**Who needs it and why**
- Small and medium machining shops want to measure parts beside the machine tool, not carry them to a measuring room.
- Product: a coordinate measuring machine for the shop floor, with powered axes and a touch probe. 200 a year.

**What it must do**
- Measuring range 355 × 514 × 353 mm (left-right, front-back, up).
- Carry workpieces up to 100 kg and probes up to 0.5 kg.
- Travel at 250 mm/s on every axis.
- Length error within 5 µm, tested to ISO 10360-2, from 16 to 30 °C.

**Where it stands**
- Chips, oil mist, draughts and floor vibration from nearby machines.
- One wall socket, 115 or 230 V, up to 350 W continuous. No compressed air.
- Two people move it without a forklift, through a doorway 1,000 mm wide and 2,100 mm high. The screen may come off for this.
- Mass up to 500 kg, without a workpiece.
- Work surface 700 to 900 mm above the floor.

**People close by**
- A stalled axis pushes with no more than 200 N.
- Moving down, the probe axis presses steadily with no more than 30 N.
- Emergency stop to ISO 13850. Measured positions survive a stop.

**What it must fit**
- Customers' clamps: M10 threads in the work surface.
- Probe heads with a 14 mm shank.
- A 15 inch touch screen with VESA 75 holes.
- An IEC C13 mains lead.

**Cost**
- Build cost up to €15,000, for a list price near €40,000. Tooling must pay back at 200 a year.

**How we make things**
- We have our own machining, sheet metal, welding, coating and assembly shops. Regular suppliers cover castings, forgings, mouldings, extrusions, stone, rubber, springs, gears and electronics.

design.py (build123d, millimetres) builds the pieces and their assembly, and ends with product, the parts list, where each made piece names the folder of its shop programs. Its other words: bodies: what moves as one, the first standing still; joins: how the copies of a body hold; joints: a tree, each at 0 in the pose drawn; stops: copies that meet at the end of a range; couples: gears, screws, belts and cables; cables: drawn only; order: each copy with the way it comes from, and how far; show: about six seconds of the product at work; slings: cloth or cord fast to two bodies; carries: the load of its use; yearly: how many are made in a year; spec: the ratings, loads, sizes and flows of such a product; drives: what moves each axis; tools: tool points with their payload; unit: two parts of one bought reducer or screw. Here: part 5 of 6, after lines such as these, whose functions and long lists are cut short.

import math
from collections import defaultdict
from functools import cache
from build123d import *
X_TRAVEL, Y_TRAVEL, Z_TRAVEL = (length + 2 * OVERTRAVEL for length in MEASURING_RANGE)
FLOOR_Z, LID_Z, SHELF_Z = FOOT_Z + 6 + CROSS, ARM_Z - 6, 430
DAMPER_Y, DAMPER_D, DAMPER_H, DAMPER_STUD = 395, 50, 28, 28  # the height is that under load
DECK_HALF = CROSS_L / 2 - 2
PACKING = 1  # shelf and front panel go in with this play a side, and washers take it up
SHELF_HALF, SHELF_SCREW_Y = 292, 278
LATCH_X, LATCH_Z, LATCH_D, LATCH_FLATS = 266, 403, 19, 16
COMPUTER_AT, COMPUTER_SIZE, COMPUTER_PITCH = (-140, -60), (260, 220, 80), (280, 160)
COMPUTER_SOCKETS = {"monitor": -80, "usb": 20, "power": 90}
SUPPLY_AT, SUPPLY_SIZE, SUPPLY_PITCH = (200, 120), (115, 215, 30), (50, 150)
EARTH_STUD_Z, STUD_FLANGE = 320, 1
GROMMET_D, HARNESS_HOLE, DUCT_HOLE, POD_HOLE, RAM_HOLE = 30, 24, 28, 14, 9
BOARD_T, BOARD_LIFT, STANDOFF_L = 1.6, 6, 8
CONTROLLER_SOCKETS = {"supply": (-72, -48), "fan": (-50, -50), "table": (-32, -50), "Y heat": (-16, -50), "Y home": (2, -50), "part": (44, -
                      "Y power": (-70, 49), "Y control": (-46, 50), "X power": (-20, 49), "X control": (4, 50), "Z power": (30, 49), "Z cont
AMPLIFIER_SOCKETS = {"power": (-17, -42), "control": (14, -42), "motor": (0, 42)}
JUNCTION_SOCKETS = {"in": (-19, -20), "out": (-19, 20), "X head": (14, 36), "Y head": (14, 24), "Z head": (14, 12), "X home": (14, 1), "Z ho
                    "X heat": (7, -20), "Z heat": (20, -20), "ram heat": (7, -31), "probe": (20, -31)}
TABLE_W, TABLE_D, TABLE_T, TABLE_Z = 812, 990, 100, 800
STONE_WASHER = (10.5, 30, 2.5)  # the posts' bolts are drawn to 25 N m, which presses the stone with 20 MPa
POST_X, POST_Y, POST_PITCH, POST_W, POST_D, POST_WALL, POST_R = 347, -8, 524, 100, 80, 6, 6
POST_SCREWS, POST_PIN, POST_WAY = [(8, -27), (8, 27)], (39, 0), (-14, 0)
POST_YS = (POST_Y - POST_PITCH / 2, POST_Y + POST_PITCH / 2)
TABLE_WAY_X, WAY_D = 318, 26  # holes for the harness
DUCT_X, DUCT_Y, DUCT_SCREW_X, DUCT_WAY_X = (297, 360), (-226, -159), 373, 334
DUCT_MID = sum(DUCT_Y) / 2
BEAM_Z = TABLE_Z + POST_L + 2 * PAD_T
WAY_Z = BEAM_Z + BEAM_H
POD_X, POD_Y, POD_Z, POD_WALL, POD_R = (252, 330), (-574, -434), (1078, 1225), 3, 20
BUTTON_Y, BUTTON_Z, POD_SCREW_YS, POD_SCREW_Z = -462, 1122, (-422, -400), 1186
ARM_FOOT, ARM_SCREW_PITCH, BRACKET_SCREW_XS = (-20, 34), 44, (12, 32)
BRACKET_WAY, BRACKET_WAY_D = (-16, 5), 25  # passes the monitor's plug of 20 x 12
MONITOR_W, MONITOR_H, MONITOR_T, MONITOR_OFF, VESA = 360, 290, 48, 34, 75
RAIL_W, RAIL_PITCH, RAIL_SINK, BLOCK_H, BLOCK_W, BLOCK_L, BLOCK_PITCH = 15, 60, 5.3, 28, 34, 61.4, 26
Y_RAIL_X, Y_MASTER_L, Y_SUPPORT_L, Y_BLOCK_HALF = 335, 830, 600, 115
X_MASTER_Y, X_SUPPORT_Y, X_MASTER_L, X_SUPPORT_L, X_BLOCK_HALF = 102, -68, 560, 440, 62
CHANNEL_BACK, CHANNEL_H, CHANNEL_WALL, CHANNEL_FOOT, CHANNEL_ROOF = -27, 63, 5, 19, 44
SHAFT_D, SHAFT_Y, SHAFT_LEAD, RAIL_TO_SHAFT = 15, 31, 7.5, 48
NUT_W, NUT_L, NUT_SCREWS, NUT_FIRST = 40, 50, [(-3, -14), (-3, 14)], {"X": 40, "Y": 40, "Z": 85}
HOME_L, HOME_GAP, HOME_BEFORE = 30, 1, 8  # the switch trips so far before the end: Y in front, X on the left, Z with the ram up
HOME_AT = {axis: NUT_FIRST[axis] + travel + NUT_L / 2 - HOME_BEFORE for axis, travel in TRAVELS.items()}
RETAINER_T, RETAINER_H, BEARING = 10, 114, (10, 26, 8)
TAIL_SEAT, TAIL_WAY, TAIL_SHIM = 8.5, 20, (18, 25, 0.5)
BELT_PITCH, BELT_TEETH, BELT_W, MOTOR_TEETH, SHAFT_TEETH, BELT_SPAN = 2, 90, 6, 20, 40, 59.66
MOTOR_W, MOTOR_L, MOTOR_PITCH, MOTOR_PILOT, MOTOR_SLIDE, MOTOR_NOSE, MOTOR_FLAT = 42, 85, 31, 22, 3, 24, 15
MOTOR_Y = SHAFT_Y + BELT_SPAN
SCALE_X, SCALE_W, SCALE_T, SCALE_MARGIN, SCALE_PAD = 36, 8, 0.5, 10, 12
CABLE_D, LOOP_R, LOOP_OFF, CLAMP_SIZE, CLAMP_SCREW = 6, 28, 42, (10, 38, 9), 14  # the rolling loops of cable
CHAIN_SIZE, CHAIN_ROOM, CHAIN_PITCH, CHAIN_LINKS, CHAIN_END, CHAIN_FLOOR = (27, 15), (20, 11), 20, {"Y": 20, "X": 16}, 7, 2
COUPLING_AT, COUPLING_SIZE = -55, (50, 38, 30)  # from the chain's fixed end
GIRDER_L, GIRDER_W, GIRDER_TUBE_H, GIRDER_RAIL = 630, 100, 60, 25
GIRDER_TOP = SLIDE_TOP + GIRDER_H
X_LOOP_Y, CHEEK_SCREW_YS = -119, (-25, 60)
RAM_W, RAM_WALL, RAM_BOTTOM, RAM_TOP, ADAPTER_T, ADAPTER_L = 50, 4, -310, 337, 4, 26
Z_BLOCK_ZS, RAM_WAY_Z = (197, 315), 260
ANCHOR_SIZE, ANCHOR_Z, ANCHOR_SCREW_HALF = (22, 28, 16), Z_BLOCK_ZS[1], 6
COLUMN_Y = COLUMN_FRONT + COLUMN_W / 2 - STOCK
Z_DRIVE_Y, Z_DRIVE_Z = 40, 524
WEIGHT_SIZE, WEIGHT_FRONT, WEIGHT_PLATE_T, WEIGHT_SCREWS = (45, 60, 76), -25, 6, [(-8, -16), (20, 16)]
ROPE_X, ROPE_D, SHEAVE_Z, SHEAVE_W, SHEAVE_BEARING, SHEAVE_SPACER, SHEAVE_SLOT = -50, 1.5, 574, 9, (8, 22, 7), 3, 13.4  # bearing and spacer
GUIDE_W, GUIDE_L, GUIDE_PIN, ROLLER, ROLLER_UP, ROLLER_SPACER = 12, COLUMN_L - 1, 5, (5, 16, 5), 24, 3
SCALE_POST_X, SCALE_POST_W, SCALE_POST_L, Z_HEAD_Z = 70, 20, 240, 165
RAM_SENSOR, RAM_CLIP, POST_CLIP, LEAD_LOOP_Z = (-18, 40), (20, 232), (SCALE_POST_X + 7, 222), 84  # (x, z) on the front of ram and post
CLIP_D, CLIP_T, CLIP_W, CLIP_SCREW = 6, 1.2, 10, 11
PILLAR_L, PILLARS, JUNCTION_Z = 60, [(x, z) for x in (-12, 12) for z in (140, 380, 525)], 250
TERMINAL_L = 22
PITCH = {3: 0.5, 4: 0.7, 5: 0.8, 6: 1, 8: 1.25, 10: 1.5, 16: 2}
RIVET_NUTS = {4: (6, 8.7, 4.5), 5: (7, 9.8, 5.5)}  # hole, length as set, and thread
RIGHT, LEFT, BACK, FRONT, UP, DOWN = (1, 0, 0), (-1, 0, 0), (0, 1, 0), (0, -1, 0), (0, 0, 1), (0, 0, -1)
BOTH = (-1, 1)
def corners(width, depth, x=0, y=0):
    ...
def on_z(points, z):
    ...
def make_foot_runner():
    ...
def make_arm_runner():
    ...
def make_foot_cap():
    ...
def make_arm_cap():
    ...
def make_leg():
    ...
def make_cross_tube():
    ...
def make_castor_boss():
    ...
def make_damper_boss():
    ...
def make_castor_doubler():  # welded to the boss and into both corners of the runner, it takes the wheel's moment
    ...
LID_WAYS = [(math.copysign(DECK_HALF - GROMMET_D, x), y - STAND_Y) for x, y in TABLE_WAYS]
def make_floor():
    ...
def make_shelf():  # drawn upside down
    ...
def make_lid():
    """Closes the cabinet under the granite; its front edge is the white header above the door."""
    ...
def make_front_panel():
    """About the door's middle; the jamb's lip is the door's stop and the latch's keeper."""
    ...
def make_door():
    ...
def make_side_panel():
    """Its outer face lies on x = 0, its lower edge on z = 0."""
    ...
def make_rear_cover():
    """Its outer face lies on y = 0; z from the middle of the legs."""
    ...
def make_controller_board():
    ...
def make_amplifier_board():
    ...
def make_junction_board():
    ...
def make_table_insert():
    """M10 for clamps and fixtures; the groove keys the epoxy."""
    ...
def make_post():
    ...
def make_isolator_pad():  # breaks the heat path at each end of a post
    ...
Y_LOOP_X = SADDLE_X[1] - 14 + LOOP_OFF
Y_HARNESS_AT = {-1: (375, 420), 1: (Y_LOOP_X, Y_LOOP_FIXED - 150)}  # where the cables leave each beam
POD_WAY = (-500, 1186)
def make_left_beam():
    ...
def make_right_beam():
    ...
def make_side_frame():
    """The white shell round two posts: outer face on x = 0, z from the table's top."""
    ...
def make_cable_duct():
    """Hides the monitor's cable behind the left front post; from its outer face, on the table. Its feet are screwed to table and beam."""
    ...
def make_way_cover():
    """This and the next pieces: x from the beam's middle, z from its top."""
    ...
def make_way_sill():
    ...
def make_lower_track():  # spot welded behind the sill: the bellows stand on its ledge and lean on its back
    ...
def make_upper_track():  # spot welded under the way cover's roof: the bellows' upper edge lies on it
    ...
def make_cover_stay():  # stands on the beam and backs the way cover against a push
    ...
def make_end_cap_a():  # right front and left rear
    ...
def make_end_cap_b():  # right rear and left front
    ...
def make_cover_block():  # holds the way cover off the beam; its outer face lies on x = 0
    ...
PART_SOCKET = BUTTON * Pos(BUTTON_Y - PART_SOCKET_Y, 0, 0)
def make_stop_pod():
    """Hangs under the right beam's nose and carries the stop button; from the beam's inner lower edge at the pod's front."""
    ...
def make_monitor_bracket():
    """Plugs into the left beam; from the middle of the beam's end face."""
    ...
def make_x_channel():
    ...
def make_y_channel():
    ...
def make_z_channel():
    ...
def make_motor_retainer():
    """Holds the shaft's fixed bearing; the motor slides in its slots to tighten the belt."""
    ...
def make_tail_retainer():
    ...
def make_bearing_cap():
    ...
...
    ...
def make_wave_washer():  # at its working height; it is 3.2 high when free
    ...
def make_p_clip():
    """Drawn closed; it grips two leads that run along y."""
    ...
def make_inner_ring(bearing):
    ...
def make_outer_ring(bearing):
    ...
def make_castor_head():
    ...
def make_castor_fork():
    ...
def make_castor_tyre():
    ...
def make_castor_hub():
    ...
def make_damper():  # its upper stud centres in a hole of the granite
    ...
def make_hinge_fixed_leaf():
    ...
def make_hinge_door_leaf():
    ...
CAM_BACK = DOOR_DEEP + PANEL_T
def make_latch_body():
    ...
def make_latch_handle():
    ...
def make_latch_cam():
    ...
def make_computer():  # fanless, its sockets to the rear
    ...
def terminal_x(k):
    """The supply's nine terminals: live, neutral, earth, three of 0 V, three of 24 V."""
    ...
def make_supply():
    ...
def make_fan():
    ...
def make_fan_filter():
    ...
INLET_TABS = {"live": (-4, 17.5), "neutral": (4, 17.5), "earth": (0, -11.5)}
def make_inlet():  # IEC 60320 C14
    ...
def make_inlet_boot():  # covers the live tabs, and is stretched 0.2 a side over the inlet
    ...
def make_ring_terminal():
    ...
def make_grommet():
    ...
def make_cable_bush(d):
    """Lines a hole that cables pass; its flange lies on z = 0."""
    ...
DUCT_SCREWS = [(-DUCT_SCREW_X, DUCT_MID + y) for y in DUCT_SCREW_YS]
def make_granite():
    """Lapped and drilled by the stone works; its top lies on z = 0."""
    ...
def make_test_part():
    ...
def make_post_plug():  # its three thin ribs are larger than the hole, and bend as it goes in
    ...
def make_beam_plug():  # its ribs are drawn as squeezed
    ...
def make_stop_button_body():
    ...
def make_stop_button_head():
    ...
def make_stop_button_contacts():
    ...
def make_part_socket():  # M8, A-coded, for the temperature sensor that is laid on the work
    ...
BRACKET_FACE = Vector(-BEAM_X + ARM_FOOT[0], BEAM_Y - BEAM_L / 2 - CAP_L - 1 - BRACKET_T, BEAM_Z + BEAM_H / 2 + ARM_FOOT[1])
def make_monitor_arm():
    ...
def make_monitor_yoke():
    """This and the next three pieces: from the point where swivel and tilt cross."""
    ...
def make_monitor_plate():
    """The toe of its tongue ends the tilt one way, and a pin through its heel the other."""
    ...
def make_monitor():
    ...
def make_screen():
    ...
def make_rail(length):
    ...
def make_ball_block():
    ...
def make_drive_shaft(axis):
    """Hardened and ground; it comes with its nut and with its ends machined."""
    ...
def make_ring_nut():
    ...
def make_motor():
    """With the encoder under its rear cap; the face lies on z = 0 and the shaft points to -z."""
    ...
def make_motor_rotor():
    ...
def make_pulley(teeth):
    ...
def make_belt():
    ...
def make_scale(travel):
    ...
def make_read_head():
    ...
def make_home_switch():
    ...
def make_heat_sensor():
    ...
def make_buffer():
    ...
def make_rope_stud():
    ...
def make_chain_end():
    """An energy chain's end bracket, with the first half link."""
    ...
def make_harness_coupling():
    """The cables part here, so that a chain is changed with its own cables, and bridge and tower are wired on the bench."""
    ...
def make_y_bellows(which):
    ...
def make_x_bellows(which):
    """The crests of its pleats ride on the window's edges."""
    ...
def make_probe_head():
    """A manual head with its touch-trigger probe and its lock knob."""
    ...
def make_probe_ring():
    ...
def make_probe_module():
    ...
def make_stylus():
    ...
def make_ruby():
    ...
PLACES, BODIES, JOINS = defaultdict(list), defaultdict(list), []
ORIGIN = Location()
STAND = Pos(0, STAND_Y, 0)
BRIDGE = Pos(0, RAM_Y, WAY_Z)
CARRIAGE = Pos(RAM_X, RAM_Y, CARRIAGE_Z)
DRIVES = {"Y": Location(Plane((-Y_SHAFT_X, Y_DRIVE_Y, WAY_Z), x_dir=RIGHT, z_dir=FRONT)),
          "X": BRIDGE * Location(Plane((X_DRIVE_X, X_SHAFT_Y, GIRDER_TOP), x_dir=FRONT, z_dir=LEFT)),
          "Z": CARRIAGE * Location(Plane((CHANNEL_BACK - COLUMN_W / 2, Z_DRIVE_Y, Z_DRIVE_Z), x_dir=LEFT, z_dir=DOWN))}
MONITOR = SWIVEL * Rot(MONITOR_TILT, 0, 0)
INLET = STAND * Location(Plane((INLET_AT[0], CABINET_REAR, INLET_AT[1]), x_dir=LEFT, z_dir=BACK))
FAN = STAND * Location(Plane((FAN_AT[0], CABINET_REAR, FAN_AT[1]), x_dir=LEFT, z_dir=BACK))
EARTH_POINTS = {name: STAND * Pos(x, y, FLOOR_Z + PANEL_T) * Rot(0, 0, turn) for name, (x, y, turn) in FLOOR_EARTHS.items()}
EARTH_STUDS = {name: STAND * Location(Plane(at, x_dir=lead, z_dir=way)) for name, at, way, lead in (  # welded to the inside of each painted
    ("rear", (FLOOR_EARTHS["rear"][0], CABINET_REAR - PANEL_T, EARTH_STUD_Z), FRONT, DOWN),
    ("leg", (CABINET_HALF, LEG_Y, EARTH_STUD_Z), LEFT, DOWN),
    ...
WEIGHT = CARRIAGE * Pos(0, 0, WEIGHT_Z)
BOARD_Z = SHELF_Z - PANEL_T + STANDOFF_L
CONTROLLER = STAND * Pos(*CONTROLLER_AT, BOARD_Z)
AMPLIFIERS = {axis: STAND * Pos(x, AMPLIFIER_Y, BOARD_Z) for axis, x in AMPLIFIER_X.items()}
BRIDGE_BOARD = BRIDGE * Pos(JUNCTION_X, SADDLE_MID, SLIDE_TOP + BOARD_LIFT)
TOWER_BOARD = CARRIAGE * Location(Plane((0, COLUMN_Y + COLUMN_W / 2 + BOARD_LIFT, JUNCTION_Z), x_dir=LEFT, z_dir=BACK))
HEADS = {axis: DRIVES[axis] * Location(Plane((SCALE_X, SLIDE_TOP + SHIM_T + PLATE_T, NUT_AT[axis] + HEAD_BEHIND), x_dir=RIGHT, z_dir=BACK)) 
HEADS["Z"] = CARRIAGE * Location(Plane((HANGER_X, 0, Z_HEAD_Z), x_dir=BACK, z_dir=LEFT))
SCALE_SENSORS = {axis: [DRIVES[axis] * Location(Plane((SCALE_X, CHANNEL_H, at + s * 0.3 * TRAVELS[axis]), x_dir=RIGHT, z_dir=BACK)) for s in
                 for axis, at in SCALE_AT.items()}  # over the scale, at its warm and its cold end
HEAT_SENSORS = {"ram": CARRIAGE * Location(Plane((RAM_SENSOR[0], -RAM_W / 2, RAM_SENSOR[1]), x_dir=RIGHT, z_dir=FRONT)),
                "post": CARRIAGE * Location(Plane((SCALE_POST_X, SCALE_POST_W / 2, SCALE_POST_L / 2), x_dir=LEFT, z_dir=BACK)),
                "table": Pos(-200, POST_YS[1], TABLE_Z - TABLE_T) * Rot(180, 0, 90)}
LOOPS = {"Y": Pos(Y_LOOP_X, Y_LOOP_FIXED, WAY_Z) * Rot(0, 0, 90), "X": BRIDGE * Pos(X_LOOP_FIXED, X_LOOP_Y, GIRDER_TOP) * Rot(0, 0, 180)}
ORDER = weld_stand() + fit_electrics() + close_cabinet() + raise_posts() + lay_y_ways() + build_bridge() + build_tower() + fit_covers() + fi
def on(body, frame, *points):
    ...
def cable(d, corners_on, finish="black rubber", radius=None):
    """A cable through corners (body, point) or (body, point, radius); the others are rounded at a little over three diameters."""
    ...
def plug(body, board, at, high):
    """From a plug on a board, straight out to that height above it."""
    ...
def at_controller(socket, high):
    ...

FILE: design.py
def up_post(side, dx, dy):
    """Through grommet, granite and rear post into a beam, that far off the way's middle."""
    x, y = abs(LID_WAYS[0][0]), POST_YS[1] + dy
    return on("frame", ORIGIN, *[(side * (out + dx), y, z) for out, z in ((x + 2, 590), (x + 2, LID_Z + 2), (TABLE_WAY_X - 2, TABLE_Z - TABLE_T + 1), (TABLE_WAY_X, TABLE_Z + 20), (POST_X + POST_WAY[0], BEAM_Z - 30),
                                                                      (POST_X + POST_WAY[0], BEAM_Z + 45))])


def into_coupling(axis, body, lane, high):
    return on(body, LOOPS[axis], (COUPLING_AT - COUPLING_SIZE[0] / 2, lane, high))


def rolling_loop(axis, body, slide, lane):
    """From the coupling through the fixed clamp and round the chain's bend."""
    far = LOOP_BENDS[axis] + LOOP_R
    return (on(body, LOOPS[axis], (COUPLING_AT + COUPLING_SIZE[0] / 2, lane, IN_CHAIN))
            + [(*corner, LOOP_R) for corner in on(slide, LOOPS[axis], (far, lane, IN_CHAIN), (far, lane, IN_CHAIN + 2 * LOOP_R))])


def chain_side(axis, body, slide, side):
    lane, low, first, far = side * (CHAIN_SIZE[0] + CHAIN_ROOM[0]) / 4, CHAIN_SIZE[1] / 2, CHAIN_END + CHAIN_PITCH / 2, LOOP_BENDS[axis] + LOOP_R
    return cable((CHAIN_SIZE[0] - CHAIN_ROOM[0]) / 2, on(body, LOOPS[axis], (first, lane, low))
                 + on(slide, LOOPS[axis], (far, lane, low), (far, lane, low + 2 * LOOP_R), (LOOP_ENDS[axis] + first, lane, low + 2 * LOOP_R)), "black plastic", LOOP_R)


def to_right_beam(lane):
    """From the cabinet up the right rear post, and along the beam to the Y chain's coupling."""
    (x, y), high = Y_HARNESS_AT[1], COUPLING_SIZE[2] - CABLE_D
    return up_post(1, 0, lane) + on("frame", ORIGIN, (x - lane, y + 60, BEAM_Z + 45), (x - lane, y, BEAM_Z + 45), (x - lane, y, WAY_Z + high)) + into_coupling("Y", "frame", lane, high)


def to_bridge(lane, turn_y, high):
    """Round the Y chain and up into the bridge."""
    top = IN_CHAIN + 2 * LOOP_R
    return rolling_loop("Y", "frame", "bridge", lane) + on("bridge", BRIDGE, (Y_LOOP_X - lane, turn_y, top), (GIRDER_L / 2 + 6, turn_y, top), (GIRDER_L / 2 + 6, turn_y, high))


def to_tower(lane, x):
    """Round the X chain and along the carriage."""
    return rolling_loop("X", "bridge", "carriage", lane) + on("carriage", CARRIAGE, (x, X_LOOP_Y - lane, LOOP_LIFT + IN_CHAIN), (x, COLUMN_Y, LOOP_LIFT + IN_CHAIN))


def off_the_ram(lane):
    """Down through the ram's clip, round the loop that hangs free, and up through the post's clip."""
    (near, z0), (far, z1), lift, radius = RAM_CLIP, POST_CLIP, CLIP_T + CLIP_D / 2, 25
    ram_y, post_y = -RAM_W / 2 - lift, -SCALE_POST_W / 2 - lift
    return (on("ram", CARRIAGE, (near + lane, ram_y, RAM_WAY_Z + 34 + lane), (near + lane, ram_y, z0 - 12))
            + [(*corner, radius) for corner in on("carriage", CARRIAGE, (near + lane, -40, LEAD_LOOP_Z + lane), (far - lane, -35, LEAD_LOOP_Z + lane))]
            + on("carriage", CARRIAGE, (far - lane, post_y, z1 - 12), (far - lane, post_y, SCALE_POST_L + 25), (60 - lane, 60, SCALE_POST_L + 25)))


def sensor_end(body, sensor, end):
    return on(body, sensor, (0, end * 8, 2.5))


def to_left_beam(dx, dy, high):
    x, y = Y_HARNESS_AT[-1]
    return up_post(-1, dx, dy) + on("frame", ORIGIN, (-x - dx, y + dy, BEAM_Z + 45), (-x - dx, y + dy, WAY_Z + high))


def from_supply(terminal, *points):
    x, y = SUPPLY_AT[0] + terminal_x(terminal), SUPPLY_AT[1] + SUPPLY_SIZE[1] / 2 - 8
    return on("frame", STAND, (x, y, FLOOR_Z + 21.5), (x, y + 36, FLOOR_Z + 21.5), *points)


def from_computer(socket, dx, *points):
    x, y = COMPUTER_AT[0] + COMPUTER_SOCKETS[socket] + dx, COMPUTER_AT[1] + COMPUTER_SIZE[1] / 2 + 4
    return on("frame", STAND, (x, y, FLOOR_Z + 31.5), (x, y + 45, FLOOR_Z + 31.5), *points)


def at_inlet(tab):
    return on("frame", INLET, (*INLET_TABS[tab], -60), (*INLET_TABS[tab], -31))


def at_terminal(body, seat, *points):
    return on(body, seat, (18, 0, 2.6), (36, 0, 2.6), *points)


def earth_lead(name, body="frame", *slack):
    """From the floor's screw of that name up to the stud."""
    stud = EARTH_STUDS[name] * Pos(0, 0, STUD_FLANGE)
    return cable(WIRE, at_terminal("frame", EARTH_POINTS[name], (36, 0, 35)) + on("frame", STAND, *slack) + at_terminal(body, stud)[::-1], "green rubber")


def bridge_socket(name, high):
    return plug("bridge", BRIDGE_BOARD, JUNCTION_SOCKETS[name], high)[::-1]


def tower_socket(name, high=26):
    return plug("carriage", TOWER_BOARD, JUNCTION_SOCKETS[name], high)[::-1]


def motor_lead(axis):
    return plug("frame", AMPLIFIERS[axis], AMPLIFIER_SOCKETS["motor"], 70)


PLUG_H, BEHIND_SHELF, HOME_TOP = 8, SHELF_HALF + 30, SHAFT_Y + NUT_W / 2 + HOME_GAP + HOME_L
WIRE, LEAD, IN_CHAIN, ON_ROOF = 2.8, 3, CHAIN_FLOOR + CABLE_D / 2, CHANNEL_H + 2.5

# Rails and what hangs on them:
#   mains, 115 or 230 V, 10 A fuse: inlet and its switch -> supply, by a brown and a blue wire.
#   Earth: inlet -> galvanised floor -> supply, stand, rear cover, both side panels, front panel, door and lid, each by its own lead. Above the dampers there is only 24 V.
#   24 V, 14.6 A, from the supply: computer with monitor (3.4 A) and controller board (plug 23 A, fuse 15 A), each by a red and a black wire.
#   24 V drives, 7.2 A and 10.2 A for a second: controller's relays K1 and K2 in series (16 A each) -> three amplifiers, by their power cables. Each coil runs through its own
#       contact of the stop button, so either cuts the drives and leaves the scales live. The processor reads both contacts and the rail behind each relay, and doesn't start with one welded.
#       K1 closes first, and the small relay K3 charges the amplifiers through 22 ohm; then K2 closes and K3 opens. K3's coil runs through the same contact of the button as K2's.
#   24 V for home switches and relay coils, and 24 V for the fan: each behind its own fuse of 500 mA on the controller.
#   5 V, 2 A, from the controller's converter: its processor, line receivers and the read heads. 5 V, 0.5 A, from each amplifier's converter: its processor, encoder and Hall sensors.
#   X, Y and Z motor, each with its encoder: own amplifier, which measures each phase's current and holds it to 2.4 A, or 3.4 A for a second.
#       One screened cable of 3 x 0.5 and 10 x 0.08 mm2 with RS422 encoder pairs; the screen has its own pin. The motors have no brakes.
#   Y home switch, and Y scale, table and work temperature: controller, by own leads. Stop button and fan: controller, by own leads.
#   Y read head, X home switch, X scale temperature: bridge's junction board. X and Z read head, Z home switch, post and ram temperature, probe: tower's junction board.
#   Both junction boards: controller, by the trunk of 2 x 0.34 and 24 x 0.08 mm2; each board leaves the sockets empty that only the other needs.
#   Homing: Z goes up first, then X and Y move; each axis backs off its switch to its scale's reference mark.
#   The temperature sensors are digital, and the two at each of the X and Y scales share a lead. The cables in the chains bear bends of 4 diameters, and part at a coupling before each chain.
#   Controller: computer, by USB. Monitor: computer, by one cable for video, touch and 24 V.
CABLES = [
    cable(ROPE_D, on("ram", CARRIAGE, (0, 0, ANCHOR_Z + ANCHOR_SIZE[2] / 2 + TERMINAL_L)) + on("carriage", CARRIAGE, (0, 0, SHEAVE_Z - ROPE_X / 2), (ROPE_X, 0, SHEAVE_Z - ROPE_X / 2))
          + on("weight", WEIGHT, (ROPE_X, 0, WEIGHT_SIZE[2] / 2 + TERMINAL_L)), "steel", -ROPE_X / 2),
    *[chain_side(axis, body, slide, s) for axis, body, slide in (("Y", "frame", "bridge"), ("X", "bridge", "carriage")) for s in BOTH],
    cable(WIRE, from_supply(0) + at_inlet("live"), "brown rubber"),
    cable(WIRE, from_supply(1) + at_inlet("neutral"), "blue rubber"),
    cable(WIRE, at_terminal("frame", EARTH_POINTS["inlet"]) + at_inlet("earth"), "green rubber"),
    cable(WIRE, from_supply(2) + at_terminal("frame", EARTH_POINTS["supply"])[::-1], "green rubber"),
    *[earth_lead(name) for name in EARTH_STUDS if name != "door"],
    earth_lead("door", "door", (-190, -250, 330)),
    *[cable(WIRE, from_supply(k, (140 + dx, BEHIND_SHELF, 260), (140 + dx, BEHIND_SHELF, BOARD_Z + 50), (140 + dx, -150, BOARD_Z + 50))
            + plug("frame", CONTROLLER, (CONTROLLER_SOCKETS["supply"][0] + dx, CONTROLLER_SOCKETS["supply"][1]), 50)[::-1], colour) for k, dx, colour in ((5, 2.5, "black rubber"), (8, -2.5, "red rubber"))],
    *[cable(WIRE, from_supply(k, (60, 290 + dx, 235)) + from_computer("power", dx)[::-1], colour) for k, dx, colour in ((4, 3, "black rubber"), (7, -3, "red rubber"))],
    cable(4, from_computer("usb", 0, (-140, BEHIND_SHELF, 260), (-140, BEHIND_SHELF, BOARD_Z + 40), (-140, -200, BOARD_Z + 40)) + at_controller("usb", 40)[::-1]),
    cable(LEAD, at_controller("fan", 60) + on("frame", FAN, (-30, -80, -60), (0, -80, -25), (0, -60, -25))),
    *[cable(4, at_controller(f"{axis} {kind}", 30) + plug("frame", AMPLIFIERS[axis], AMPLIFIER_SOCKETS[kind], 30)[::-1], colour) for axis in AMPLIFIERS for kind, colour in (("power", "red rubber"), ("control", "grey rubber"))],
    cable(CABLE_D, motor_lead("Y") + to_left_beam(-2, -3, 126) + on("frame", DRIVES["Y"], (0, 126, MOTOR_L + 45), (0, MOTOR_Y - 5, MOTOR_L + 45), (0, MOTOR_Y - 5, MOTOR_L)), "orange rubber"),
    cable(LEAD, at_controller("Y home", 80) + to_left_beam(4, 3, 121) + on("frame", DRIVES["Y"], (-13, 121, -50), (-13, 121, HOME_AT["Y"] - 50), (0, 121, HOME_AT["Y"]), (0, HOME_TOP, HOME_AT["Y"]))),
    cable(LEAD, at_controller("Y heat", 76) + to_left_beam(0, 6, 100) + on("frame", DRIVES["Y"], (18, 100, -60), (SCALE_X, ON_ROOF, -35)) + sensor_end("frame", SCALE_SENSORS["Y"][0], 1)),
    *[cable(LEAD, sensor_end(body, SCALE_SENSORS[axis][0], -1) + sensor_end(body, SCALE_SENSORS[axis][1], 1)) for axis, body in (("Y", "frame"), ("X", "bridge"))],
    cable(LEAD, at_controller("table", 72) + on("frame", STAND, *[(LID_WAYS[0][0] + 6, LID_WAYS[0][1], z) for z in (590, TABLE_Z - TABLE_T - 2.5)]) + on("frame", HEAT_SENSORS["table"], (0, -8, 2.5))),
    cable(4, at_controller("stop", 80) + up_post(1, -6, 0) + on("frame", ORIGIN, (POST_X - 8, POD_WAY[0] + 80, POD_WAY[1]), (POST_X - 8, *POD_WAY), (POD_X[0] + 36, *POD_WAY), (POD_X[0] + 36, POD_WAY[0], BUTTON_Z), (POD_X[0] + 36, BUTTON_Y - 10, BUTTON_Z))),
    cable(LEAD, at_controller("part", 76) + up_post(1, 5.5, 5) + on("frame", ORIGIN, (POST_X - 3, POD_WAY[0] + 80, POD_WAY[1]), (POST_X - 3, POD_WAY[0] - 3.6, POD_WAY[1]), (POD_X[0] + 42, POD_WAY[0] - 3.6, POD_WAY[1]))
          + on("frame", PART_SOCKET, (0, 0, -41), (0, 0, -15))),
    cable(CABLE_D, motor_lead("X") + to_right_beam(-CABLE_D), "orange rubber"),
    cable(CABLE_D, to_bridge(-CABLE_D, -90, 150) + on("bridge", DRIVES["X"], (0, 136, X_DRIVE_X - GIRDER_L / 2), (0, 136, MOTOR_L - 10), (0, MOTOR_Y + MOTOR_W / 2 - 2, MOTOR_L - 10)), "orange rubber"),
    cable(CABLE_D, motor_lead("Z") + to_right_beam(0), "orange rubber"),
    cable(CABLE_D, to_bridge(0, X_LOOP_Y - CABLE_D / 2, GIRDER_TOP + 15) + into_coupling("X", "bridge", CABLE_D / 2, 15), "orange rubber"),
    cable(CABLE_D, to_tower(CABLE_D / 2, 92) + on("carriage", CARRIAGE, (92, COLUMN_Y, 170), (70, 140, 340)) + on("carriage", DRIVES["Z"], (12, MOTOR_Y + 9, Z_DRIVE_Z - 340), (12, MOTOR_Y + 9, MOTOR_L)), "orange rubber"),
    cable(CABLE_D, at_controller("trunk", 70) + to_right_beam(CABLE_D), "grey rubber"),
    cable(CABLE_D, to_bridge(CABLE_D, -62, 116) + bridge_socket("in", 70), "grey rubber"),
    cable(CABLE_D, bridge_socket("out", 60)[::-1] + on("bridge", BRIDGE, (298, -20, GIRDER_TOP + 7), (298, X_LOOP_Y + CABLE_D / 2, GIRDER_TOP + 7)) + into_coupling("X", "bridge", -CABLE_D / 2, 7), "grey rubber"),
    cable(CABLE_D, to_tower(-CABLE_D / 2, 85) + on("carriage", CARRIAGE, (85, COLUMN_Y, 160), (70, 144, JUNCTION_Z - 20)) + tower_socket("in", 35), "grey rubber"),
    cable(LEAD, on("bridge", HEADS["Y"], (7, 0, 5), (40, 0, 5)) + on("bridge", BRIDGE, (-270, 70, 48), (200, 70, 48), (240, 66, 76)) + bridge_socket("Y head", 30)),
    cable(LEAD, on("bridge", DRIVES["X"], (0, HOME_TOP, HOME_AT["X"]), (0, 96, HOME_AT["X"]), (0, 96, HOME_AT["X"] - 30), (0, ON_ROOF, HOME_AT["X"] - 60), (29, ON_ROOF, HOME_AT["X"] - 90), (29, ON_ROOF, -45), (29, 100, -80))
          + bridge_socket("X home", 150)),
    cable(LEAD, sensor_end("bridge", SCALE_SENSORS["X"][0], 1) + on("bridge", DRIVES["X"], (SCALE_X, ON_ROOF, -45), (SCALE_X, 93, -74)) + bridge_socket("X heat", 145)),
    cable(LEAD, on("carriage", HEADS["X"], (0, 18, 8)) + on("carriage", CARRIAGE, (38, X_SHAFT_Y - SCALE_X, 11.5), (38, COLUMN_Y, 11.5), (38, COLUMN_Y, 200), (38, 139, JUNCTION_Z + 36)) + tower_socket("X head", 30)),
    cable(LEAD, on("carriage", HEADS["Z"], (7, 0, 5), (40, 0, 5)) + on("carriage", CARRIAGE, (44, 60, 210), (44, 135, JUNCTION_Z + 24)) + tower_socket("Z head")),
    cable(LEAD, on("carriage", DRIVES["Z"], (0, HOME_TOP, HOME_AT["Z"]), (0, HOME_TOP + 10, HOME_AT["Z"]), (0, HOME_TOP + 10, HOME_AT["Z"] - 20), (0, CHANNEL_H + 2, HOME_AT["Z"] - 20), (0, CHANNEL_H + 2, Z_DRIVE_Z - 200))
          + on("carriage", CARRIAGE, (-45, 136, JUNCTION_Z - 9)) + tower_socket("Z home", 27)),
    cable(LEAD, sensor_end("carriage", HEAT_SENSORS["post"], 1) + on("carriage", HEAT_SENSORS["post"], (0, 60, 2.5)) + on("carriage", CARRIAGE, (51, 152, JUNCTION_Z + 60), (-20, 152, JUNCTION_Z + 60)) + tower_socket("Z heat", 43)),
    cable(LEAD, sensor_end("ram", HEAT_SENSORS["ram"], 1) + on("ram", CARRIAGE, (RAM_SENSOR[0], -RAM_W / 2 - 2.5, RAM_WAY_Z + 36)) + off_the_ram(LEAD / 2)
          + on("carriage", CARRIAGE, (58, 131, JUNCTION_Z - 31)) + tower_socket("ram heat", 22)),
    cable(LEAD, on("ram", CARRIAGE, (0, 0, RAM_BOTTOM + 28), (0, 0, RAM_WAY_Z), (0, -42, RAM_WAY_Z), (0, -42, RAM_WAY_Z + 32)) + off_the_ram(-LEAD / 2)
          + on("carriage", CARRIAGE, (62, 139, JUNCTION_Z - 31)) + tower_socket("probe", 30)),

    cable(CABLE_D, from_computer("monitor", 0, (-240, BEHIND_SHELF + 20, 260), (-240, BEHIND_SHELF + 20, 520)) + on("frame", ORIGIN, *[(-x, DUCT_MID, z) for x, z in (
        (DECK_HALF - GROMMET_D + 3, 560), (DECK_HALF - GROMMET_D + 3, LID_Z), (TABLE_WAY_X - 3, TABLE_Z - TABLE_T + 3), (TABLE_WAY_X, TABLE_Z + 30), (DUCT_WAY_X, BEAM_Z - 30), (DUCT_WAY_X, BEAM_Z + 60))])
          + on("frame", Pos(BRACKET_FACE), *[(BRACKET_WAY[0] - ARM_FOOT[0], y, BRACKET_WAY[1] - ARM_FOOT[1]) for y in (110, -22)], (-60, -36, 30)) + on("monitor", MONITOR, (20, -12, -70), (20, -MONITOR_OFF, -70))),
]


if __name__ == "__main__":
    assembly = Compound(children=[
        *[place * make_foot_runner() for place in PLACES["Foot runner"]],  # Foot runner
        *[place * make_cross_tube() for place in PLACES["Cross tube"]],  # Cross tube
        *[place * make_leg() for place in PLACES["Leg"]],  # Leg
        *[place * make_arm_runner() for place in PLACES["Arm runner"]],  # Arm runner
        *[place * make_castor_doubler() for place in PLACES["Castor doubler"]],  # Castor doubler
        *[place * make_castor_boss() for place in PLACES["Castor boss"]],  # Castor boss
        *[place * make_foot_cap() for place in PLACES["Foot cap"]],  # Foot cap
        *[place * make_damper_boss() for place in PLACES["Damper boss"]],  # Damper boss
        *[place * make_arm_cap() for place in PLACES["Arm cap"]],  # Arm cap
        *[place * make_ring_terminal() for place in PLACES["Ring terminal"]],  # Ring terminal
        *[place * make_castor_head() for place in PLACES["Castor head"]],  # Castor head
        *[place * make_castor_fork() for place in PLACES["Castor fork"]],  # Castor fork
        *[place * make_castor_hub() for place in PLACES["Castor hub"]],  # Castor hub
        *[place * make_castor_tyre() for place in PLACES["Castor tyre"]],  # Castor tyre
        *[place * make_damper() for place in PLACES["Damper"]],  # Damper
        *[place * make_floor() for place in PLACES["Floor"]],  # Floor
        *[place * make_supply() for place in PLACES["Power supply"]],  # Power supply
        *[place * make_computer() for place in PLACES["Computer"]],  # Computer
        *[place * make_shelf() for place in PLACES["Shelf"]],  # Shelf
        *[place * make_controller_board() for place in PLACES["Controller board"]],  # Controller board
        *[place * make_amplifier_board() for place in PLACES["Amplifier board"]],  # Amplifier board
        *[place * make_lid() for place in PLACES["Lid"]],  # Lid
        *[place * make_grommet() for place in PLACES["Grommet"]],  # Grommet
        *[place * make_front_panel() for place in PLACES["Front panel"]],  # Front panel
        *[place * make_door() for place in PLACES["Door"]],  # Door
        *[place * make_hinge_fixed_leaf() for place in PLACES["Hinge fixed leaf"]],  # Hinge fixed leaf
        *[place * make_hinge_door_leaf() for place in PLACES["Hinge door leaf"]],  # Hinge door leaf
        *[place * make_latch_body() for place in PLACES["Latch body"]],  # Latch body
        *[place * make_latch_handle() for place in PLACES["Latch handle"]],  # Latch handle
        *[place * make_nut(LATCH_D, 24, 4) for place in PLACES["Latch nut"]],  # Latch nut
        *[place * make_latch_cam() for place in PLACES["Latch cam"]],  # Latch cam
        *[place * make_rear_cover() for place in PLACES["Rear cover"]],  # Rear cover
        *[place * make_inlet() for place in PLACES["Mains inlet"]],  # Mains inlet
        *[place * make_inlet_boot() for place in PLACES["Inlet boot"]],  # Inlet boot
        *[place * make_fan() for place in PLACES["Fan"]],  # Fan
        *[place * make_fan_filter() for place in PLACES["Fan filter"]],  # Fan filter
        *[place * make_side_panel() for place in PLACES["Side panel"]],  # Side panel
        *[place * make_granite() for place in PLACES["Granite"]],  # Granite
        *[place * make_table_insert() for place in PLACES["Table insert"]],  # Table insert
        *[place * make_heat_sensor() for place in PLACES["Temperature sensor"]],  # Temperature sensor
        *[place * make_isolator_pad() for place in PLACES["Isolator pad"]],  # Isolator pad
        *[place * make_post() for place in PLACES["Post"]],  # Post
        *[place * make_post_plug() for place in PLACES["Post plug"]],  # Post plug
        *[place * make_cable_duct() for place in PLACES["Cable duct"]],  # Cable duct
        *[place * make_left_beam() for place in PLACES["Left beam"]],  # Left beam
        *[place * make_cable_bush(DUCT_HOLE) for place in PLACES["Cable bush 28"]],  # Cable bush 28
        *[place * make_cable_bush(HARNESS_HOLE) for place in PLACES["Cable bush 24"]],  # Cable bush 24
        *[place * make_right_beam() for place in PLACES["Right beam"]],  # Right beam
        *[place * make_cable_bush(POD_HOLE) for place in PLACES["Cable bush 14"]],  # Cable bush 14
        *[place * make_side_frame() for place in PLACES["Side frame"]],  # Side frame
        *[place * make_rail(Y_MASTER_L) for place in PLACES["Y master rail"]],  # Y master rail
        *[place * make_ball_block() for place in PLACES["Y master block"]],  # Y master block
        *[place * make_rail(Y_SUPPORT_L) for place in PLACES["Y support rail"]],  # Y support rail
        *[place * make_ball_block() for place in PLACES["Y support block"]],  # Y support block
        *[place * make_stop_block() for place in PLACES["Stop block"]],  # Stop block
        *[place * make_buffer() for place in PLACES["Buffer"]],  # Buffer
        *[place * make_way_sill() for place in PLACES["Way sill"]],  # Way sill
        *[place * make_lower_track() for place in PLACES["Lower track"]],  # Lower track
        *[place * make_cover_block() for place in PLACES["Cover block"]],  # Cover block
        *[place * make_cover_stay() for place in PLACES["Cover stay"]],  # Cover stay
        *[place * make_end_cap_a() for place in PLACES["End cap A"]],  # End cap A
        *[place * make_end_cap_b() for place in PLACES["End cap B"]],  # End cap B
        *[place * make_front_girder() for place in PLACES["Front girder"]],  # Front girder
        *[place * make_left_saddle() for place in PLACES["Left saddle"]],  # Left saddle
        *[place * make_right_saddle() for place in PLACES["Right saddle"]],  # Right saddle
        *[place * make_rear_girder() for place in PLACES["Rear girder"]],  # Rear girder
        *[place * make_rail(X_MASTER_L) for place in PLACES["X master rail"]],  # X master rail
        *[place * make_ball_block() for place in PLACES["X master block"]],  # X master block
        *[place * make_rail(X_SUPPORT_L) for place in PLACES["X support rail"]],  # X support rail
        *[place * make_ball_block() for place in PLACES["X support block"]],  # X support block
        *[place * make_junction_board() for place in PLACES["Junction board"]],  # Junction board
        *[place * make_belly_pan() for place in PLACES["Belly pan"]],  # Belly pan
        *[place * make_head_shim() for place in PLACES["Head shim"]],  # Head shim
        *[place * make_head_plate() for place in PLACES["Head plate"]],  # Head plate
        *[place * make_read_head() for place in PLACES["Read head"]],  # Read head
        *[place * make_drive_shaft("Y") for place in PLACES["Y drive shaft"]],  # Y drive shaft
        *[place * make_ring_nut() for place in PLACES["Y ring nut"]],  # Y ring nut
        *[place * make_wiper() for place in PLACES["Wiper"]],  # Wiper
        *[place * make_inner_ring(BEARING) for place in PLACES["Shaft bearing inner ring"]],  # Shaft bearing inner ring
        *[place * make_outer_ring(BEARING) for place in PLACES["Shaft bearing outer ring"]],  # Shaft bearing outer ring
        *[place * make_y_channel() for place in PLACES["Y channel"]],  # Y channel
        *[place * make_flexure() for place in PLACES["Flexure"]],  # Flexure
        *[place * make_flexure_pad() for place in PLACES["Flexure pad"]],  # Flexure pad
        *[place * make_scale(Y_TRAVEL) for place in PLACES["Y scale"]],  # Y scale
        *[place * make_tail_retainer() for place in PLACES["Tail retainer"]],  # Tail retainer
        *[place * make_spacer(*TAIL_SHIM) for place in PLACES["Shim ring"]],  # Shim ring
        *[place * make_wave_washer() for place in PLACES["Wave washer"]],  # Wave washer
        *[place * make_motor_retainer() for place in PLACES["Motor retainer"]],  # Motor retainer
        *[place * make_bearing_cap() for place in PLACES["Bearing cap"]],  # Bearing cap
        *[place * make_motor() for place in PLACES["Motor"]],  # Motor
        *[place * make_motor_rotor() for place in PLACES["Motor rotor"]],  # Motor rotor
        *[place * make_pulley(SHAFT_TEETH) for place in PLACES["Shaft pulley"]],  # Shaft pulley
        *[place * make_pulley(MOTOR_TEETH) for place in PLACES["Motor pulley"]],  # Motor pulley
        *[place * make_belt() for place in PLACES["Timing belt"]],  # Timing belt
        *[place * make_home_switch() for place in PLACES["Home switch"]],  # Home switch
        *[place * make_bellows_plate() for place in PLACES["Bellows plate"]],  # Bellows plate
        *[place * make_loop_bracket() for place in PLACES["Loop bracket"]],  # Loop bracket
        *[place * make_cable_clamp() for place in PLACES["Cable clamp"]],  # Cable clamp
        *[place * make_harness_coupling() for place in PLACES["Harness coupling"]],  # Harness coupling
        *[place * make_chain_end() for place in PLACES["Y chain fixed end"]],  # Y chain fixed end
        *[place * make_chain_end() for place in PLACES["Y chain moving end"]],  # Y chain moving end
        *[place * make_chain_end() for place in PLACES["X chain fixed end"]],  # X chain fixed end
        *[place * make_chain_end() for place in PLACES["X chain moving end"]],  # X chain moving end
        *[place * make_carriage_plate() for place in PLACES["Carriage plate"]],  # Carriage plate
        *[place * make_column() for place in PLACES["Column"]],  # Column
        *[place * make_column_plug() for place in PLACES["Column plug"]],  # Column plug
        *[place * make_rail(X_MASTER_L) for place in PLACES["Z rail"]],  # Z rail
        *[place * make_ball_block() for place in PLACES["Z block"]],  # Z block
        *[place * make_roller_rail() for place in PLACES["Roller rail"]],  # Roller rail
        *[place * make_scale_post() for place in PLACES["Scale post"]],  # Scale post
        *[place * make_drive_shaft("X") for place in PLACES["X drive shaft"]],  # X drive shaft
        *[place * make_ring_nut() for place in PLACES["X ring nut"]],  # X ring nut
        *[place * make_x_channel() for place in PLACES["X channel"]],  # X channel
        *[place * make_scale(X_TRAVEL) for place in PLACES["X scale"]],  # X scale
        *[place * make_drive_shaft("Z") for place in PLACES["Z drive shaft"]],  # Z drive shaft
        *[place * make_ring_nut() for place in PLACES["Z ring nut"]],  # Z ring nut
        *[place * make_z_channel() for place in PLACES["Z channel"]],  # Z channel
        *[place * make_counterweight() for place in PLACES["Counterweight"]],  # Counterweight
        *[place * make_rope_stud() for place in PLACES["Rope stud"]],  # Rope stud
        *[place * make_spacer(5.3, 8, ROLLER_SPACER) for place in PLACES["Roller spacer"]],  # Roller spacer
        *[place * make_inner_ring(ROLLER) for place in PLACES["Roller inner ring"]],  # Roller inner ring
        *[place * make_outer_ring(ROLLER) for place in PLACES["Roller outer ring"]],  # Roller outer ring
        *[place * make_weight_plate() for place in PLACES["Weight plate"]],  # Weight plate
        *[place * make_cheek() for place in PLACES["Cheek"]],  # Cheek
        *[place * make_ram() for place in PLACES["Ram"]],  # Ram
        *[place * make_scale(Z_TRAVEL) for place in PLACES["Z scale"]],  # Z scale
        *[place * make_rope_anchor() for place in PLACES["Rope anchor"]],  # Rope anchor
        *[place * make_striker() for place in PLACES["Striker"]],  # Striker
        *[place * make_p_clip() for place in PLACES["P-clip"]],  # P-clip
        *[place * make_cable_bush(RAM_HOLE) for place in PLACES["Cable bush 9"]],  # Cable bush 9
        *[place * make_probe_adapter() for place in PLACES["Probe adapter"]],  # Probe adapter
        *[place * make_head_hanger() for place in PLACES["Head hanger"]],  # Head hanger
        *[place * make_crown() for place in PLACES["Crown"]],  # Crown
        *[place * make_buffer_post() for place in PLACES["Buffer post"]],  # Buffer post
        *[place * make_sheave() for place in PLACES["Sheave"]],  # Sheave
        *[place * make_inner_ring(SHEAVE_BEARING) for place in PLACES["Sheave bearing inner ring"]],  # Sheave bearing inner ring
        *[place * make_outer_ring(SHEAVE_BEARING) for place in PLACES["Sheave bearing outer ring"]],  # Sheave bearing outer ring
        *[place * make_spacer(8.2, 12, SHEAVE_SPACER) for place in PLACES["Sheave spacer"]],  # Sheave spacer
        *[place * make_y_bellows("front") for place in PLACES["Y bellows front"]],  # Y bellows front
        *[place * make_y_bellows("rear") for place in PLACES["Y bellows rear"]],  # Y bellows rear
        *[place * make_way_cover() for place in PLACES["Way cover"]],  # Way cover
        *[place * make_upper_track() for place in PLACES["Upper track"]],  # Upper track
        *[place * make_bridge_cover() for place in PLACES["Bridge cover"]],  # Bridge cover
        *[place * make_bridge_hatch() for place in PLACES["Bridge hatch"]],  # Bridge hatch
        *[place * make_x_bellows("left") for place in PLACES["X bellows left"]],  # X bellows left
        *[place * make_x_bellows("right") for place in PLACES["X bellows right"]],  # X bellows right
        *[place * make_tower_back() for place in PLACES["Tower back"]],  # Tower back
        *[place * make_tower_side() for place in PLACES["Tower side"]],  # Tower side
        *[place * make_hood() for place in PLACES["Hood"]],  # Hood
        *[place * make_fascia() for place in PLACES["Fascia"]],  # Fascia
        *[place * make_stop_pod() for place in PLACES["Stop pod"]],  # Stop pod
        *[place * make_stop_button_body() for place in PLACES["Stop button body"]],  # Stop button body
        *[place * make_stop_button_head() for place in PLACES["Stop button head"]],  # Stop button head
        *[place * make_nut(22, 26, 6) for place in PLACES["Stop button nut"]],  # Stop button nut
        *[place * make_stop_button_contacts() for place in PLACES["Stop button contacts"]],  # Stop button contacts
        *[place * make_part_socket() for place in PLACES["Part socket"]],  # Part socket
        *[place * make_nut(10, 12, 2.5) for place in PLACES["Part socket nut"]],  # Part socket nut
        *[place * make_beam_plug() for place in PLACES["Beam plug"]],  # Beam plug
        *[place * make_monitor_bracket() for place in PLACES["Monitor bracket"]],  # Monitor bracket
        *[place * make_monitor_arm() for place in PLACES["Monitor arm"]],  # Monitor arm
        *[place * make_monitor_yoke() for place in PLACES["Monitor yoke"]],  # Monitor yoke
        *[place * make_monitor_plate() for place in PLACES["Monitor plate"]],  # Monitor plate
        *[place * make_monitor() for place in PLACES["Monitor"]],  # Monitor
        *[place * make_screen() for place in PLACES["Screen"]],  # Screen
        *[place * make_probe_head() for place in PLACES["Probe head"]],  # Probe head
        *[place * make_probe_ring() for place in PLACES["Probe ring"]],  # Probe ring
        *[place * make_probe_module() for place in PLACES["Probe module"]],  # Probe module
        *[place * make_stylus() for place in PLACES["Stylus"]],  # Stylus
        *[place * make_ruby() for place in PLACES["Ruby ball"]],  # Ruby ball
        *[place * make_test_part() for place in PLACES["Test part"]],  # Test part
        *[place * make_button_screw(3, 6) for place in PLACES["Button screw M3x6"]],  # Button screw M3x6
        *[place * make_button_screw(4, 5) for place in PLACES["Button screw M4x5"]],  # Button screw M4x5
        *[place * make_button_screw(4, 8) for place in PLACES["Button screw M4x8"]],  # Button screw M4x8
        *[place * make_button_screw(4, 8) for place in PLACES["Button screw M4x8 black"]],  # Button screw M4x8 black
        *[place * make_button_screw(4, 10) for place in PLACES["Button screw M4x10"]],  # Button screw M4x10
        *[place * make_button_screw(4, 10) for place in PLACES["Button screw M4x10 black"]],  # Button screw M4x10 black
        *[place * make_button_screw(4, 20) for place in PLACES["Button screw M4x20"]],  # Button screw M4x20
        *[place * make_button_screw(4, 35) for place in PLACES["Button screw M4x35"]],  # Button screw M4x35
        *[place * make_button_screw(5, 10) for place in PLACES["Button screw M5x10 black"]],  # Button screw M5x10 black
        *[place * make_button_screw(5, 12) for place in PLACES["Button screw M5x12"]],  # Button screw M5x12
        *[place * make_button_screw(6, 16) for place in PLACES["Button screw M6x16 black"]],  # Button screw M6x16 black
        *[place * make_cap_screw(3, 6) for place in PLACES["Cap screw M3x6"]],  # Cap screw M3x6
        *[place * make_cap_screw(3, 8) for place in PLACES["Cap screw M3x8"]],  # Cap screw M3x8
        *[place * make_cap_screw(3, 14) for place in PLACES["Cap screw M3x14"]],  # Cap screw M3x14
        *[place * make_cap_screw(4, 8) for place in PLACES["Cap screw M4x8"]],  # Cap screw M4x8
        *[place * make_cap_screw(4, 10) for place in PLACES["Cap screw M4x10"]],  # Cap screw M4x10
        *[place * make_cap_screw(4, 12) for place in PLACES["Cap screw M4x12"]],  # Cap screw M4x12
        *[place * make_cap_screw(4, 16) for place in PLACES["Cap screw M4x16"]],  # Cap screw M4x16
        *[place * make_cap_screw(4, 20) for place in PLACES["Cap screw M4x20"]],  # Cap screw M4x20
        *[place * make_cap_screw(4, 50) for place in PLACES["Cap screw M4x50"]],  # Cap screw M4x50
        *[place * make_cap_screw(5, 12) for place in PLACES["Cap screw M5x12"]],  # Cap screw M5x12
        *[place * make_cap_screw(5, 16) for place in PLACES["Cap screw M5x16"]],  # Cap screw M5x16
        *[place * make_cap_screw(5, 20) for place in PLACES["Cap screw M5x20"]],  # Cap screw M5x20
        *[place * make_cap_screw(6, 12) for place in PLACES["Cap screw M6x12"]],  # Cap screw M6x12
        *[place * make_cap_screw(6, 20) for place in PLACES["Cap screw M6x20"]],  # Cap screw M6x20
        *[place * make_cap_screw(6, 35) for place in PLACES["Cap screw M6x35"]],  # Cap screw M6x35
        *[place * make_cap_screw(10, 30) for place in PLACES["Cap screw M10x30"]],  # Cap screw M10x30
        *[place * make_clinch_nut() for place in PLACES["Clinch nut"]],  # Clinch nut
        *[place * make_disc_spring() for place in PLACES["Disc spring"]],  # Disc spring
        *[place * make_dowel(4, 8) for place in PLACES["Dowel 4x8"]],  # Dowel 4x8
        *[place * make_dowel(4, 16) for place in PLACES["Dowel 4x16"]],  # Dowel 4x16
        *[place * make_dowel(4, 24) for place in PLACES["Dowel 4x24"]],  # Dowel 4x24
        *[place * make_dowel(5, 30) for place in PLACES["Dowel 5x30"]],  # Dowel 5x30
        *[place * make_dowel(6, 20) for place in PLACES["Dowel 6x20"]],  # Dowel 6x20
        *[place * make_dowel(8, 24) for place in PLACES["Dowel 8x24"]],  # Dowel 8x24
        *[place * make_dowel(8, 50) for place in PLACES["Dowel 8x50"]],  # Dowel 8x50
        *[place * make_hex_bolt(10, 130) for place in PLACES["Hex bolt M10x130"]],  # Hex bolt M10x130
        *[place * make_spacer(*STONE_WASHER) for place in PLACES["Large washer M10"]],  # Large washer M10
        *[place * make_nylon_insert_nut() for place in PLACES["Lock nut M4"]],  # Lock nut M4
        *[place * make_nut(8, 13, 4) for place in PLACES["Lock nut M8"]],  # Lock nut M8
        *[place * make_nut(10, 16, 5) for place in PLACES["Lock nut M10"]],  # Lock nut M10
        *[place * make_pillar(3, 5.5, BOARD_LIFT, 6) for place in PLACES["Pillar M3x6"]],  # Pillar M3x6
        *[place * make_pillar(5, 8, PILLAR_L, 8) for place in PLACES["Pillar M5x60"]],  # Pillar M5x60
        *[place * make_rivet_nut(4) for place in PLACES["Rivet nut M4"]],  # Rivet nut M4
        *[place * make_rivet_nut(5) for place in PLACES["Rivet nut M5"]],  # Rivet nut M5
        *[place * make_set_screw(3, 5) for place in PLACES["Set screw M3x5"]],  # Set screw M3x5
        *[place * make_set_screw(4, 5) for place in PLACES["Set screw M4x5"]],  # Set screw M4x5
        *[place * make_set_screw(5, 12) for place in PLACES["Set screw M5x12"]],  # Set screw M5x12
        *[place * make_standoff() for place in PLACES["Standoff"]],  # Standoff
        *[place * make_spacer(4.3, 9, 0.8) for place in PLACES["Washer M4"]],  # Washer M4
        *[place * make_spacer(5.3, 10, PACKING) for place in PLACES["Washer M5"]],  # Washer M5
        *[place * make_weld_stud() for place in PLACES["Weld stud"]],  # Weld stud
    ])


# ---------------------------------------------------------------- product

def made(material, finish, *names):
    return {name: {"folder": name.lower().replace(" ", "_"), "material": material, "finish": finish} for name in names}


def unit(name, material, finish, grams, *threads, **more):
    return {"bought": name, "material": material, "finish": finish, "grams": grams, **({"threads": list(threads)} if threads else {}), **more}


def thread(d, start, way, length, male=False, pitch=None):
    return {"male": male, "d": d, "pitch": pitch or PITCH[d], "from": list(start), "to": list(Vector(start) + Vector(way) * length)}


STANDARDS = {"Cap screw": "ISO4762", "Button screw": "ISO7380", "Hex bolt": "ISO4017", "Set screw": "ISO4026", "Dowel": "ISO2338"}
FASTENERS = {name: {"bought": f"{code} {name[len(kind):].split()[0]}", "finish": "zinc steel" if kind == "Button screw" and not name.endswith("black") else "blackened steel"}
             for kind, code in STANDARDS.items() for name in PLACES if name.startswith(kind)}
CASTOR = "swivel castor 100 x 40 polyurethane, M16 x 25 stem, total brake, 400 kg"
HINGE, LATCH_SET = "butt hinge 60 x 40 x 1.5, undrilled for spot welding", "quarter-turn latch with T handle, M19 x 1, cam 35"
STOP_BUTTON = "emergency stop mushroom button for a 22 mm hole, 2 NC, 24 V 3 A"
MONITOR_ARM, TOUCH_MONITOR = "monitor arm with swivel and tilt torque hinges, VESA 75, 8 kg", "touch monitor 15 inch, 24 V 20 W"
SERVO = "brushless servo motor 42 mm, 24 V, 52 W, 3.3 A, 0.125 N m, 4000 rpm, with RS422 encoder"
PROBE, STYLUS = "manual probe head with touch-trigger probe, 14 mm shank", "stylus M3, 25 long, 3 mm ruby ball"
BLOCK_THREADS = [thread(4, p, DOWN, 5) for p in on_z(corners(BLOCK_PITCH, BLOCK_PITCH), BLOCK_H)]
RAILS = {"Y master": Y_MASTER_L, "Y support": Y_SUPPORT_L, "X master": X_MASTER_L, "X support": X_SUPPORT_L, "Z": X_MASTER_L}
PIECES = {
    **made("mild steel S235", "black paint", "Foot runner", "Arm runner", "Foot cap", "Arm cap", "Leg", "Cross tube", "Castor boss", "Castor doubler", "Damper boss"),
    **made("galvanised steel DX51D", "zinc steel", "Floor", "Shelf"),
    **made("steel DC01", "white paint", "Lid", "Front panel", "Door", "Side panel"),
    **made("steel DC01", "black paint", "Rear cover"),
    **made("FR4", "green plastic", "Controller board", "Amplifier board", "Junction board"),
    **made("stainless steel 303", "stainless steel", "Table insert"),
    **made("stainless steel 304", "stainless steel", "Flexure", "Flexure pad", "Head plate", "Head shim", "Head hanger", "Loop bracket", "Bearing cap"),
    **made("aluminium 6063-T6", "black paint", "Post", "Ram"),
    **made("aluminium 6063-T6", "aluminium", "X channel", "Y channel", "Z channel"),
    **made("mild steel S235", "black paint", "Left beam", "Right beam", "Front girder", "Rear girder", "Column", "Column plug"),
    **made("aluminium 6061-T6", "aluminium", "Cover block", "Stop block", "Rope anchor", "Striker", "Buffer post", "Motor retainer", "Tail retainer", "Left saddle", "Right saddle", "Carriage plate", "Crown", "Sheave"),
    **made("aluminium 6061-T6", "black paint", "Monitor bracket", "Probe adapter"),
    **made("aluminium 5052-H32", "white paint", "Side frame", "Cable duct", "Way cover", "Way sill", "Lower track", "Upper track", "Bridge cover", "Bridge hatch"),
    **made("aluminium 5052-H32", "black paint", "Belly pan", "Tower back", "Tower side", "Bellows plate", "Cheek"),
    **made("aluminium 5052-H32", "#9a9da3 paint", "Fascia"),
    **made("mild steel S235", "zinc steel", "Counterweight", "Weight plate", "Cover stay"),
    **made("steel C45", "blackened steel", "Roller rail", "Scale post"),
    **made("phenolic laminate", "black plastic", "Isolator pad"),
    **made("PA12", "black plastic", "Cable clamp"),
    **made("ABS", "white plastic", "Hood", "End cap A", "End cap B", "Stop pod"),
    **made("felt", "grey felt", "Wiper"),
    "Test part": unit("demonstration part, to be measured", "aluminium", "aluminium", 2100, prop=True),
    **FASTENERS,
    "Lock nut M4": {"bought": "ISO10511 M4"},
    "Lock nut M8": {"bought": "ISO4035 M8x1"},
    "Lock nut M10": {"bought": "ISO4035 M10x1"},
    "Clinch nut": {"bought": "CLINCH M4"},
    **{f"Rivet nut M{d}": unit(f"knurled rivet nut M{d} with small countersunk head, for walls to 3 mm", "zinc steel", "zinc steel", round(0.07 * d * d, 1), thread(d, (0, 0, -length), UP, held), set=True)
       for d, (_, length, held) in RIVET_NUTS.items()},
    "Weld stud": unit("weld stud M4 x 10, ISO 13918 PT, steel 4.8, copper plated", "mild steel S235", "copper plated steel", 0.9, thread(4, (0, 0, 2), UP, 8, True)),
    "Washer M4": {"bought": "ISO7089 M4"},
    "Washer M5": {"bought": "ISO7089 M5"},
    "Large washer M10": unit("large or penny washer ISO7093 M10, 30 x 2.5, zinc steel", "mild steel", "zinc steel", 12.2),
    "Shim ring": unit("shim ring 18 x 25 x 0.5, steel, DIN 988", "steel", "bright steel", 0.9),
    "Wave washer": unit("wave spring washer for bearing 6000, 25.6 x 21.4 x 0.3, 40 N", "spring steel", "bright steel", 0.37, flexible=True),
    "Disc spring": unit("disc spring DIN 2093 A, 8 x 4.2 x 0.4, 210 N", "spring steel 51CrV4", "blackened steel", 0.11, flexible=True),
    "P-clip": unit("nylon P-clip 6 mm, 10 wide, M4, black", "pa6", "black plastic", 0.65),
    "Standoff": {"bought": f"STANDOFF M3x{STANDOFF_L}"},
    "Pillar M3x6": unit("brass hexagon pillar M3 x 6 with stud", "brass", "brass", 1.3, thread(3, (0, 0, 0), DOWN, 6, True), thread(3, (0, 0, BOARD_LIFT), DOWN, 5)),
    "Pillar M5x60": unit("brass hexagon pillar M5 x 60 with stud", "brass", "brass", 28, thread(5, (0, 0, 0), DOWN, 8, True), thread(5, (0, 0, PILLAR_L), DOWN, 10)),
    "Roller spacer": unit("spacer sleeve 5.3 x 8 x 3, steel", "steel", "zinc steel", 0.7),
    "Sheave spacer": unit("spacer sleeve 8.2 x 12 x 3, steel", "steel", "zinc steel", 1.5),
    **{f"{name} {part} ring": {"bought": f"BEARING {code}"} for name, code in (("Shaft bearing", 6000), ("Sheave bearing", 608), ("Roller", 625)) for part in ("inner", "outer")},
    "Castor head": unit(CASTOR, "zinc steel", "zinc steel", 205, thread(16, (0, 0, 0), UP, 25, True)),
    "Castor fork": unit(CASTOR, "zinc steel", "zinc steel", 660),
    "Castor hub": unit(CASTOR, "aluminium", "black paint", 190),
    "Castor tyre": unit(CASTOR, "polyurethane", "black rubber", 215),
    "Damper": unit("rubber buffer mount 50 x 30 M10, 70 Shore, two studs 28 mm, 2000 N", "steel and chloroprene rubber", "black rubber", 164, thread(10, (0, 0, 0), DOWN, DAMPER_STUD, True)),
    "Hinge fixed leaf": unit(HINGE, "steel", "white paint", 22),
    "Hinge door leaf": unit(HINGE, "steel", "white paint", 16),
    "Latch body": unit(LATCH_SET, "zinc", "black paint", 60, thread(LATCH_D, (0, 0, 0), DOWN, CAM_BACK - 1, True, 1)),
    "Latch handle": unit(LATCH_SET, "zinc", "black paint", 110, thread(4, (0, 0, -CAM_BACK - 2.5), UP, 10)),
    "Latch nut": unit(LATCH_SET, "steel", "zinc steel", 6, thread(LATCH_D, (0, 0, 0), UP, 4, False, 1)),
    "Latch cam": unit(LATCH_SET, "steel", "zinc steel", 13),
    "Power supply": unit("switch-mode power supply, 115 or 230 V to 24 V, 350 W, 14.6 A, with IP20 terminal cover", "aluminium", "aluminium", 760, *[thread(4, p, UP, 4) for p in on_z(corners(*SUPPLY_PITCH), 0)]),
    "Computer": unit("fanless industrial computer 24 V 60 W, 260 x 220 x 80", "aluminium", "dark grey paint", 4200),
    "Fan": unit("cabinet fan 120 mm, 24 V 4 W", "pbt, glass-filled", "black plastic", 172),
    "Fan filter": unit("fan filter 120 with finger guard", "ABS", "black plastic", 40),
    "Mains inlet": unit("IEC appliance inlet with switch and fuse, C14, 10 A, snap-in, 1.5 mm", "pa6", "black plastic", 28),
    "Inlet boot": unit("insulating boot for the back of a C14 inlet with switch", "soft PVC", "black rubber", 9, flexible=True),
    "Ring terminal": unit("earth ring terminal for M4, crimped", "copper, tinned", "tin", 0.8),
    "Grommet": unit("rubber grommet for a 30 mm hole, 30 x 24, 1.5 mm panel", "rubber", "black rubber", 4, flexible=True),
    **{f"Cable bush {d}": unit(f"nylon cable bushing (grommet) for a {d} mm hole, push-in", "pa6", "black plastic", round(d * 0.028, 2)) for d in (HARNESS_HOLE, DUCT_HOLE, POD_HOLE, RAM_HOLE)},
    "Granite": unit("granite surface plate 812 x 990 x 100, grade 00, drilled to drawing", "granite", "#3c3c3f paint", 224000,
                    *[thread(4, p, DOWN, 12) for p in on_z(DUCT_SCREWS, 0)]),
    "Post plug": unit("ribbed hole plug 16 mm, flat head 20, push-in", "polyethylene", "black plastic", 0.75, flexible=True),
    "Beam plug": unit("tube end plug for tube 100 x 100 x 5", "polyethylene", "black plastic", 100),
    "Stop button body": unit(STOP_BUTTON, "pa6", "black plastic", 14, thread(22, (0, 0, -0.5), DOWN, 12.5, True, 1.5)),
    "Stop button head": unit(STOP_BUTTON, "pa6", "red plastic", 9),
    "Stop button nut": unit(STOP_BUTTON, "pa6", "grey plastic", 4, thread(22, (0, 0, 0), UP, 6, False, 1.5)),
    "Stop button contacts": unit(STOP_BUTTON, "pa6", "grey plastic", 28),
